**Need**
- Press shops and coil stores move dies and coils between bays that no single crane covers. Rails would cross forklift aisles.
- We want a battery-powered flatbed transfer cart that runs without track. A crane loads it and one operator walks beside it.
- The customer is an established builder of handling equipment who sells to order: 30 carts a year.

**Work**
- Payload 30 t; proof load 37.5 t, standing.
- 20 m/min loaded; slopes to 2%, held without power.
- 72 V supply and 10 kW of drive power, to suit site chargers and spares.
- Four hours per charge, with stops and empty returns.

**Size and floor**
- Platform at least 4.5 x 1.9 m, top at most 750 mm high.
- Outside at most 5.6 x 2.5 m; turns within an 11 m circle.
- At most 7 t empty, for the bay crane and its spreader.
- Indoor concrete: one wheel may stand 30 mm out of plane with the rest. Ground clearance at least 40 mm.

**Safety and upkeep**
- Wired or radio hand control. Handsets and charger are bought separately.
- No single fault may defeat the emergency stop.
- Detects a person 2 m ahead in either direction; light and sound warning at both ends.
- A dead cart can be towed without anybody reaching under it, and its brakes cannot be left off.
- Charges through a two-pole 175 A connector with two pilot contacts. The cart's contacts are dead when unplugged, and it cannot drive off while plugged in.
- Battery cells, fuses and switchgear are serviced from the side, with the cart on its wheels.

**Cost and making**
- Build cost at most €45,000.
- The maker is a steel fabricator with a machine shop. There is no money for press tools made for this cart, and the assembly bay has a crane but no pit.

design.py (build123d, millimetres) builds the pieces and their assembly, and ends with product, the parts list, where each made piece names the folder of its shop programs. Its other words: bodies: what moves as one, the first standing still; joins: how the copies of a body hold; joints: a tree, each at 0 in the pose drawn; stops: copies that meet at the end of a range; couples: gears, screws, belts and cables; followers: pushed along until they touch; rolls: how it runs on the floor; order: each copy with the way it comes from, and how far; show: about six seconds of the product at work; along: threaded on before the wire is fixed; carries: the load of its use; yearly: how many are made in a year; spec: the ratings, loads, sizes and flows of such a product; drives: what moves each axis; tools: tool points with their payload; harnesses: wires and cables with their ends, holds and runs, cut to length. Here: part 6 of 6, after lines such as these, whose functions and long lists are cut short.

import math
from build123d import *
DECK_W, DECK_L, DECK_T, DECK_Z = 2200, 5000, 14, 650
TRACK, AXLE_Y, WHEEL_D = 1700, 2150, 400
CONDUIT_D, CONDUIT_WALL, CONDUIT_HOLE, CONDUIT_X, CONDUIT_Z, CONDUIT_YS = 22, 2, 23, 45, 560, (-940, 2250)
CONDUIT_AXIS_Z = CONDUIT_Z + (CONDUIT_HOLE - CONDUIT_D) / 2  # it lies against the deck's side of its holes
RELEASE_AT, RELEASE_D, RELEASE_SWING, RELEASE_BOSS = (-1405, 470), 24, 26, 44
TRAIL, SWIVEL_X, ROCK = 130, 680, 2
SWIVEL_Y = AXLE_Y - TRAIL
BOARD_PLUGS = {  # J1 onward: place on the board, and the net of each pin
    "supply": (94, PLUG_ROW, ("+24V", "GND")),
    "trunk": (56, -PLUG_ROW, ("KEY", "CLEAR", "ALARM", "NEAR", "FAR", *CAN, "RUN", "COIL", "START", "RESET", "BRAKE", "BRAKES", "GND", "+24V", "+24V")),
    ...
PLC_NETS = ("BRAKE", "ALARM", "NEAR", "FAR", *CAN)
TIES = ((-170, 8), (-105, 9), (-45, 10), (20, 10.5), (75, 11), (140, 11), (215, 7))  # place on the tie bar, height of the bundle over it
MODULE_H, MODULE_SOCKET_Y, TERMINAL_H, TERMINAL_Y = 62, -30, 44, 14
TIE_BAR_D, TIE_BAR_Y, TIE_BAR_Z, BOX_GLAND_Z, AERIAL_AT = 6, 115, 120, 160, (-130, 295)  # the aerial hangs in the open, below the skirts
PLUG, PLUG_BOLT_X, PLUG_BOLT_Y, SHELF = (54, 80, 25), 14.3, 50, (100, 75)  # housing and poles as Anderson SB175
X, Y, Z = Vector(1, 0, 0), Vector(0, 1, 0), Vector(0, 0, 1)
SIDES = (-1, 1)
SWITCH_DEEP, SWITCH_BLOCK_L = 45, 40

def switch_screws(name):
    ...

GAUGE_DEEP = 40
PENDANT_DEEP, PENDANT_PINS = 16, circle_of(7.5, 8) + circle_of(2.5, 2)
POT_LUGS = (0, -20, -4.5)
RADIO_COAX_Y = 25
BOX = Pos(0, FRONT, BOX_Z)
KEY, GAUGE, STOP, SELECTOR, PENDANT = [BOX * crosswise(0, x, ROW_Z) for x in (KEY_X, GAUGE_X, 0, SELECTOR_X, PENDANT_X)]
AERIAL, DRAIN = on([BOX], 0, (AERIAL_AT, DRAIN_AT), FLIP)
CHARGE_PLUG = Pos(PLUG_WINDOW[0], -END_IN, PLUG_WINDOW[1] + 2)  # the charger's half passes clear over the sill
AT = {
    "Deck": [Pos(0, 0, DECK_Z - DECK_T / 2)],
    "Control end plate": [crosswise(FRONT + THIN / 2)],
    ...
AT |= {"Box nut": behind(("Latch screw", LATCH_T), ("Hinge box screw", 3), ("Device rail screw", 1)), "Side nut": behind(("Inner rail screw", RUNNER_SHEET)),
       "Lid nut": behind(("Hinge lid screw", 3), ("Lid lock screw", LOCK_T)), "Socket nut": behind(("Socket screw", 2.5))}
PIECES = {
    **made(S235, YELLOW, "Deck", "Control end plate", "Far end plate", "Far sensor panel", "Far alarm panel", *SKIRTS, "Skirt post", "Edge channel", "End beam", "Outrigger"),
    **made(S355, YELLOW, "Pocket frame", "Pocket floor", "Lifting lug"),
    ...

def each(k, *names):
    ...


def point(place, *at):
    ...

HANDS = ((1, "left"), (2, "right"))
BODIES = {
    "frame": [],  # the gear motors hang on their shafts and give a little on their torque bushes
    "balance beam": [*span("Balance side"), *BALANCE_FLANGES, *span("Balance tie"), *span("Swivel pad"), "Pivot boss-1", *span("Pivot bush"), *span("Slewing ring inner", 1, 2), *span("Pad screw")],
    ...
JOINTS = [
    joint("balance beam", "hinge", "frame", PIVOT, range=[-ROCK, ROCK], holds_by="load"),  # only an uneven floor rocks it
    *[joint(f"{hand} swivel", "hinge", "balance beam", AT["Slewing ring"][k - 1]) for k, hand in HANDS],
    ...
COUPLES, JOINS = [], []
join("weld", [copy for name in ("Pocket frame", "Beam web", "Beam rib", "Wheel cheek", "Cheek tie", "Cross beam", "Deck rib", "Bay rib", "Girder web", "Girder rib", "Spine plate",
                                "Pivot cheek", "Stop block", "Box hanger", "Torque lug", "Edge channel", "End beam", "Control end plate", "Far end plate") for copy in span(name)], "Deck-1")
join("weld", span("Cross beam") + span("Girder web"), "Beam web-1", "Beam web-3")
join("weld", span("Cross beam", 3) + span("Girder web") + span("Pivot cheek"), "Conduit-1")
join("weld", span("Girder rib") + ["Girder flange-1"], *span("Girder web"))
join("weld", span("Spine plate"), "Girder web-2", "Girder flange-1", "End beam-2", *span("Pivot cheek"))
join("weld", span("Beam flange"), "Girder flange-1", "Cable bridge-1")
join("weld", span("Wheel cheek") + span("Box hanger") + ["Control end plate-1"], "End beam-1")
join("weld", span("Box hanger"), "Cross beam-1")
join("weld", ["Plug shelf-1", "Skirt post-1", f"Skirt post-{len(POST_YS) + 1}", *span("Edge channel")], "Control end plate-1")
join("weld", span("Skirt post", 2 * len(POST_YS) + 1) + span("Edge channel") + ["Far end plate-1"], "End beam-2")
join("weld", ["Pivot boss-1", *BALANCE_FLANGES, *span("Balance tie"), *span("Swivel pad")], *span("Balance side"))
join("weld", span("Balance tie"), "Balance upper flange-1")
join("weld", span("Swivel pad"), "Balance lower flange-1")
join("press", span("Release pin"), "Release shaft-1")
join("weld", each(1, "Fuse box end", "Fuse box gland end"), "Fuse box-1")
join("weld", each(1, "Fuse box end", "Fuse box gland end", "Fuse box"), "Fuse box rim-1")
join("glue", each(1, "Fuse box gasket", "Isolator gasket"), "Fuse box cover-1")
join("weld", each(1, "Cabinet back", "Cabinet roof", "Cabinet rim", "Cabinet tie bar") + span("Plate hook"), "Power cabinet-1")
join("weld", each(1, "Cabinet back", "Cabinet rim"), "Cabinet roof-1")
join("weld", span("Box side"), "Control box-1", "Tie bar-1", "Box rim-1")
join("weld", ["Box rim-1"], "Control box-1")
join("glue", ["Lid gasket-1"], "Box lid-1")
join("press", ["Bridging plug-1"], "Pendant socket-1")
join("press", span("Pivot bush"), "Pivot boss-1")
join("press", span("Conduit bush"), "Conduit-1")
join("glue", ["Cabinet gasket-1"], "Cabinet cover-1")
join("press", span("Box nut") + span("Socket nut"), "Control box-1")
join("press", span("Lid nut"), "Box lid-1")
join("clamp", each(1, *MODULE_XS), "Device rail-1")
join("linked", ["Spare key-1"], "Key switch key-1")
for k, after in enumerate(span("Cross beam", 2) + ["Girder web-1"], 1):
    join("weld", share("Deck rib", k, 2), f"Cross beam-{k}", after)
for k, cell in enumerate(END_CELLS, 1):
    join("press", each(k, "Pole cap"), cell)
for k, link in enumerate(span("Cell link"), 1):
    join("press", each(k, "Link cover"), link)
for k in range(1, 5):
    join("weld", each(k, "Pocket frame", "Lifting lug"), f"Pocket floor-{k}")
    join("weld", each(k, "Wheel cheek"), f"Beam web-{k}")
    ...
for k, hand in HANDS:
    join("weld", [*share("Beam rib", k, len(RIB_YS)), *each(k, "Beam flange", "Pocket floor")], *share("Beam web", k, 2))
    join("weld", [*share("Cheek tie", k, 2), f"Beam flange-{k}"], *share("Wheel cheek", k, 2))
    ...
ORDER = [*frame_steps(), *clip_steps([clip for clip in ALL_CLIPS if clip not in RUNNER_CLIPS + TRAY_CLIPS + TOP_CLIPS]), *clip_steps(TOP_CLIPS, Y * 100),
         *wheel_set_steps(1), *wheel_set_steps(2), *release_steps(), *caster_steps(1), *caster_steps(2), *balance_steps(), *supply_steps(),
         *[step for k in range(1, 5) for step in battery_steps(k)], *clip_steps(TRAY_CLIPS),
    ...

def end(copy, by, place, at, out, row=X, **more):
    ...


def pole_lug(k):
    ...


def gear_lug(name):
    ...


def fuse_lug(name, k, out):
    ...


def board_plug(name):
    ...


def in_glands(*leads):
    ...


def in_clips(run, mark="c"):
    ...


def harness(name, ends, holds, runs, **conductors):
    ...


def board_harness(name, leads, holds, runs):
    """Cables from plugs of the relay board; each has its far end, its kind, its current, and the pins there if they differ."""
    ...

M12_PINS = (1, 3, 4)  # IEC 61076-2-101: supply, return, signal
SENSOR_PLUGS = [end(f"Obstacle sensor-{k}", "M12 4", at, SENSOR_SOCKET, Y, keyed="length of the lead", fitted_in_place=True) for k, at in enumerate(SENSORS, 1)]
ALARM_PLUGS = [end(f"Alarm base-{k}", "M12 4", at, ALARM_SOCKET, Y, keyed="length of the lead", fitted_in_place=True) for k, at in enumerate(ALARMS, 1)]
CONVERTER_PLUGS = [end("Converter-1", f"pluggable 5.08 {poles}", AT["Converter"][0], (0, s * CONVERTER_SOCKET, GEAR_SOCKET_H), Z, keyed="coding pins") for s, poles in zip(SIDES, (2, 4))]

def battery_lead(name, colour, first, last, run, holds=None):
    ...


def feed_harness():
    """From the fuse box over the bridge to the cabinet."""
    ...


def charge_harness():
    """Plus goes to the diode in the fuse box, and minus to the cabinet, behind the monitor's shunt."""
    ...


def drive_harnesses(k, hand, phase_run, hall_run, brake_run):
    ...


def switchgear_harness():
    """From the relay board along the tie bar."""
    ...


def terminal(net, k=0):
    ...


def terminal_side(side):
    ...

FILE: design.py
def box_harness():
    commands = ("FORWARD", "REVERSE", "LEFT", "RIGHT")

    def contacts(name):
        place = AT[name][0]
        return end(f"{name} contacts-1", "ferrule", place, (0, 0, -SWITCH_DEEP), -Z, pins={str(n): point(place, *at, -SWITCH_DEEP) for n, at in enumerate(switch_screws(name), 1)})

    def module(name, poles, x=0, pitch=3.81):
        return end(f"{name}-1", f"pluggable {pitch} {poles}", AT[name][0], (x, MODULE_SOCKET_Y, MODULE_H), Z, keyed="coding pins")

    def bridged(net, *pins):
        return [(net, f"row.{terminal(net, k)}", pin) for k, pin in enumerate(pins)]

    ends = {"row": terminal_side(-1), "key": contacts("Key switch"), "stop": contacts("Emergency stop"), "selector": contacts("Selector"),
            "gauge": end("Charge gauge-1", "Micro-Fit 3", GAUGE, (0, 0, -GAUGE_DEEP), -Z),
            "pendant": end("Pendant socket-1", "solder", PENDANT, (0, 0, -PENDANT_DEEP), -Z, pins={str(n): point(PENDANT, *at, -PENDANT_DEEP) for n, at in enumerate(PENDANT_PINS, 1)}),
            **{f"pot{k}": end(f"Potentiometer body-{k}", "solder", at, POT_LUGS, -Z, pitch=7.5) for k, at in enumerate(AT["Potentiometer"], 1)},
            "radio": module("Radio receiver", 12), "inputs": module("Programmable controller", 8, -55), "analogue": module("Programmable controller", 7),
            "plc": module("Programmable controller", 10, 55), "safety": module("Safety relay", 14), "breaker": module("Circuit breaker", 6, pitch=5.08)}
    links = [*bridged("+24V", "breaker.1"), ("CONTROL", "breaker.3", "key.1"), *bridged("KEY", "key.2", "plc.1", "gauge.1", "selector.8"),
             *bridged("GND", "plc.2", "radio.2", "gauge.2", "safety.2", "breaker.2"), ("READY", "plc.3", "safety.8"), *bridged("CLEAR", "safety.1", "plc.4"),
             *bridged("START", "pendant.10", "radio.12"), *bridged("RESET", "safety.7"), *[(net, f"row.{terminal(net)}", f"plc.{n}") for n, net in enumerate(PLC_NETS, 5)],
             ("PENDANT_COMMON", "selector.7", "pendant.5"), *[(f"PENDANT_{net}", f"pendant.{n + 5}", f"inputs.{n}") for n, net in enumerate(commands, 1)],
             *[("RADIO_ON", "selector.9", pin) for pin in ("radio.1", "radio.7")], *[(f"RADIO_{net}", f"radio.{n + 7}", f"inputs.{n + 4}") for n, net in enumerate(commands, 1)],
             *[(f"{net}_{k}", f"pot{k}.{n}", f"analogue.{3 * k - 3 + n}") for k in (1, 2) for n, net in enumerate(("10V", "SPEED", "0V"), 1)], ("CHARGE", "analogue.7", "gauge.3")]
    for k, channel in enumerate("AB"):
        before, after = f"selector.{3 * k + 2}", f"selector.{3 * k + 1}"  # the two sides of the radio's contact
        links += [(f"TEST_{channel}", f"safety.{2 * k + 3}", f"stop.{2 * k + 1}"), (f"CHAIN_{channel}", f"stop.{2 * k + 2}", f"pendant.{2 * k + 1}"),
                  (f"RADIO_{channel}", f"pendant.{2 * k + 2}", before), (f"RADIO_{channel}", before, f"radio.{2 * k + 3}"),
                  (f"STOP_{channel}", f"radio.{2 * k + 4}", after), (f"STOP_{channel}", after, f"safety.{2 * k + 4}")]
    for k, net in enumerate(("COIL", "RUN", "BRAKES")):
        links += [(f"{net}_FEED", f"breaker.{k + 4}", f"safety.{2 * k + 9}"), *bridged(net, f"safety.{2 * k + 10}")]
    ties = {f"t{k}": {"tie": "Tie bar-1", "at": point(BOX, x, TIE_BAR_Y, TIE_BAR_Z + up), "along": [1, 0, 0]} for k, (x, up) in enumerate(TIES, 1)}
    runs = [["key", 90, "t1", 66, "t2", 61, "t3", 66, "t4", 56, "t5", 66, "t6", 76, "t7", 175, "pot2"], ["t1", 105, "radio"], ["t2", 110, "inputs"], ["t3", 100, "gauge"],
            ["t3", 100, "analogue"], ["t4", 105, "plc"], ["t4", 80, "stop"], ["t5", 100, "safety"], ["t6", 110, "breaker"], ["t6", 95, "selector"], ["t6", 140, "row"],
            ["t6", 125, "pendant"], ["t7", 135, "pot1"]]
    sizes = {"+24V": ("1.5 mm2 red", 6), "BRAKES_FEED": ("1 mm2 red", 4.2), "BRAKES": ("1 mm2 red", 4.2), "CONTROL": ("0.5 mm2 red", 1.3), "KEY": ("0.5 mm2 orange", 1.3), "GND": ("0.5 mm2 black", 1)}
    return harness("Control box wiring", ends, ties, runs, after="Latch plate-1", wires=[[net, a, b, *sizes.get(net, ("0.5 mm2 blue", TRUNK_AMPS.get(net, 0.1)))] for net, a, b in links])


TRUNK_NETS, TRUNK_AMPS = BOARD_PLUGS["trunk"][2], {"+24V": 3.1, "GND": 0.6, "KEY": 0.9, "CLEAR": 0.2, "COIL": 0.5, "RUN": 0.6, "BRAKES": 4.2}  # in each core
HARNESSES = [
    battery_lead("Battery plus", "red", pole_lug(1), fuse_lug("Main fuse", 1, X), [475, "battery plus gland", 111], in_glands("battery plus")),
    battery_lead("Left tray link", "black", pole_lug(0), pole_lug(3), [355]),
    battery_lead("Cross link", "black", pole_lug(2), pole_lug(7), [335, "c1", 570, "c2", 575, "c3", 570, "c4", 310], in_clips("cross link")),
    battery_lead("Right tray link", "black", pole_lug(6), pole_lug(5), [355]),
    battery_lead("Battery minus", "black", pole_lug(4), gear_lug("Battery monitor"), [285, "c1", 365, "c2", 280, "c3", 365, "battery minus gland", 167],
                 in_clips("battery minus") | in_glands("battery minus")),
    feed_harness(), charge_harness(),
    *drive_harnesses(1, "left", [405, "c1", 414, "c2", 480], [320, "c1", 284, "c2", 284, "c3", 465, [-260, -1125, 295], [-335, -1240, 265]],
                     [205, "t1", 232, "t2", 272, "t3", 350, "left brake gland", 275, "c1", 374, "c2", 374, "c3", 360]),
    *drive_harnesses(2, "right", [460], [470], [210, "t1", 172, "t2", 430, "right brake gland", 320]),
    switchgear_harness(),
    board_harness("Supply cable", {"supply": (CONVERTER_PLUGS[0], "2x1.5 cable", 6)}, {}, [["supply plug", 275, "supply"]]),
    board_harness("Sensor and pilot cables", {"sensor": (SENSOR_PLUGS[0], "3x0.75 cable", 0.2, M12_PINS),
                                              "pilot": (end("Charging plug-1", "lead", CHARGE_PLUG, (0, PLUG[1] - 10, PLUG[2]), Z), "2x0.75 cable", 0.1)},
                  in_glands("sensor", "pilot") | in_clips("sensor"),
                  [["sensor plug", 300, "sensor gland", 320, "c1", 384, "c2", 324, "c3", 570, "c4", 165, "sensor"], ["pilot plug", 300, "pilot gland", 305, "c1"], ["c4", 245, "pilot"]]),
    board_harness("Alarm cable", {"alarm": (ALARM_PLUGS[0], "2x0.75 cable", 0.2, M12_PINS)}, in_glands("alarm") | in_clips("alarm"),
                  [["alarm plug", 300, "alarm gland", 250, "c1", 358, "c2", 440, "alarm"]]),
    board_harness("Far end cables", {"far sensor": (SENSOR_PLUGS[1], "3x0.34 cable", 0.2, M12_PINS), "far alarm": (ALARM_PLUGS[1], "2x0.34 cable", 0.2, M12_PINS)},
                  {**in_glands("far sensor", "far alarm"), "y": {"at": [610, -1610, 330], "along": [-0.6, 0, 0.8]}, **in_clips("far end")},
                  [["far sensor plug", 300, "far sensor gland", 135, "y"], ["far alarm plug", 300, "far alarm gland", 135, "y"], ["c2", 230, "far sensor"], ["c2", 470, "far alarm"],
                   ["y", 615, "c1", 3790, *[[CONDUIT_X, y, CONDUIT_AXIS_Z] for y in range(CONDUIT_YS[0] - 70, CONDUIT_YS[1] + 30, 40)], "c2"]]),
    harness("Trunk cable", {"a": board_plug("trunk"), "b": terminal_side(1)}, in_glands("trunk", "box") | in_clips("trunk"),
            [["a", 290, "trunk gland", 480, "c1", 900, [0, -1820, 400], [-80, -1905, 380], [40, -1995, 366], "box gland", 195, "b"]],
            cables=[{"kind": "16x0.75 screened chain cable", "from": "a", "to": "b",  # its cores are numbered
                     "cores": [[net, str(k + 1), str(terminal(net, TRUNK_NETS[:k].count(net))), "black", TRUNK_AMPS.get(net, 0.1)] for k, net in enumerate(TRUNK_NETS)]}]),
    box_harness(),
    harness("Aerial lead", {"a": end("Radio receiver-1", "SMA", AT["Radio receiver"][0], (0, RADIO_COAX_Y, MODULE_H + 6), Z), "b": end("Aerial-1", "lead", AERIAL, (0, 0, -10), -Z)},
            {}, [["a", 190, "b"]], after="Latch plate-1", cables=[{"kind": "coax", "d": 2.5, "from": "a", "to": "b"}])]

# The cart stands on three points. The centre of 30 t belongs within 100 of the centre line and 300 of the middle, which puts 60 to 116 kN on a driven wheel;
# that of 10 t within 300 and 800.
PAYLOAD, TURN = 30000, 30
TOE = round(math.degrees(math.atan2(SWIVEL_X, SWIVEL_Y + AXLE_Y)))
product = {
    "name": "Trackless heavy transfer cart, 30 t",
    "yearly": 30,
    "pieces": PIECES, "bodies": BODIES, "joins": JOINS, "joints": JOINTS, "couples": COUPLES, "order": ORDER, "harnesses": HARNESSES,
    "stops": [*[{"joint": "balance beam", "at": -side * ROCK, "between": ["Balance side-1", f"Stop block-{k}"]} for k, side in zip((1, 2), SIDES)],
              {"joint": "towing release", "at": 0, "between": ["Release finger-1", "Cross beam-2"]},
              {"joint": "towing release", "at": RELEASE_SWING, "between": ["Release handle-1", "Edge channel-1"]}],
    "followers": [{"joint": f"{hand} brake release", "between": each(k, "Brake lever", "Release finger"), "toward": -1} for k, hand in HANDS],
    "rolls": {"along": [0, -1, 0], "wheels": [*[[f"{hand} wheel", f"Drive tread-{k}"] for k, hand in HANDS], *[[f"caster wheel {k}", f"Caster tread-{k}"] for k in range(1, 5)]]},
    # 32 N m x 94 x 0.9 at each wheel; 1500 rpm gives 20 m/min.
    "drives": [{"joint": f"{hand} wheel", "by": each(k, "Motor stator", "Motor rotor"), "rated": 2700, "peak": 4000, "speed": 95, "brake": True} for k, hand in HANDS],
    "tools": [{"on": "Deck-1", "at": [0, 0, DECK_Z], "payload_kg": PAYLOAD}],
    "carries": [{"on": ["Deck-1"], "newtons": round(9.81 * PAYLOAD)}],
    "spec": {"size": [DECK_W, DECK_L, DECK_Z], "grams": 6200000, "volts": 72, "watts": 10000, "run_hours": 4},
    "show": [{"move": {"roll": 1200}, "seconds": 3.6, "steady": True},
             {"move": {"roll": 500, "left swivel": 180, "right swivel": 180}, "seconds": 3.2},
             {"move": {"roll": 0, "left swivel": 270 + TOE, "right swivel": 270 - TOE}, "seconds": 2.4},
             {"move": {"left wheel": TURN * TRACK / WHEEL_D, "right wheel": -TURN * TRACK / WHEEL_D}, "seconds": 2, "steady": True}],
}
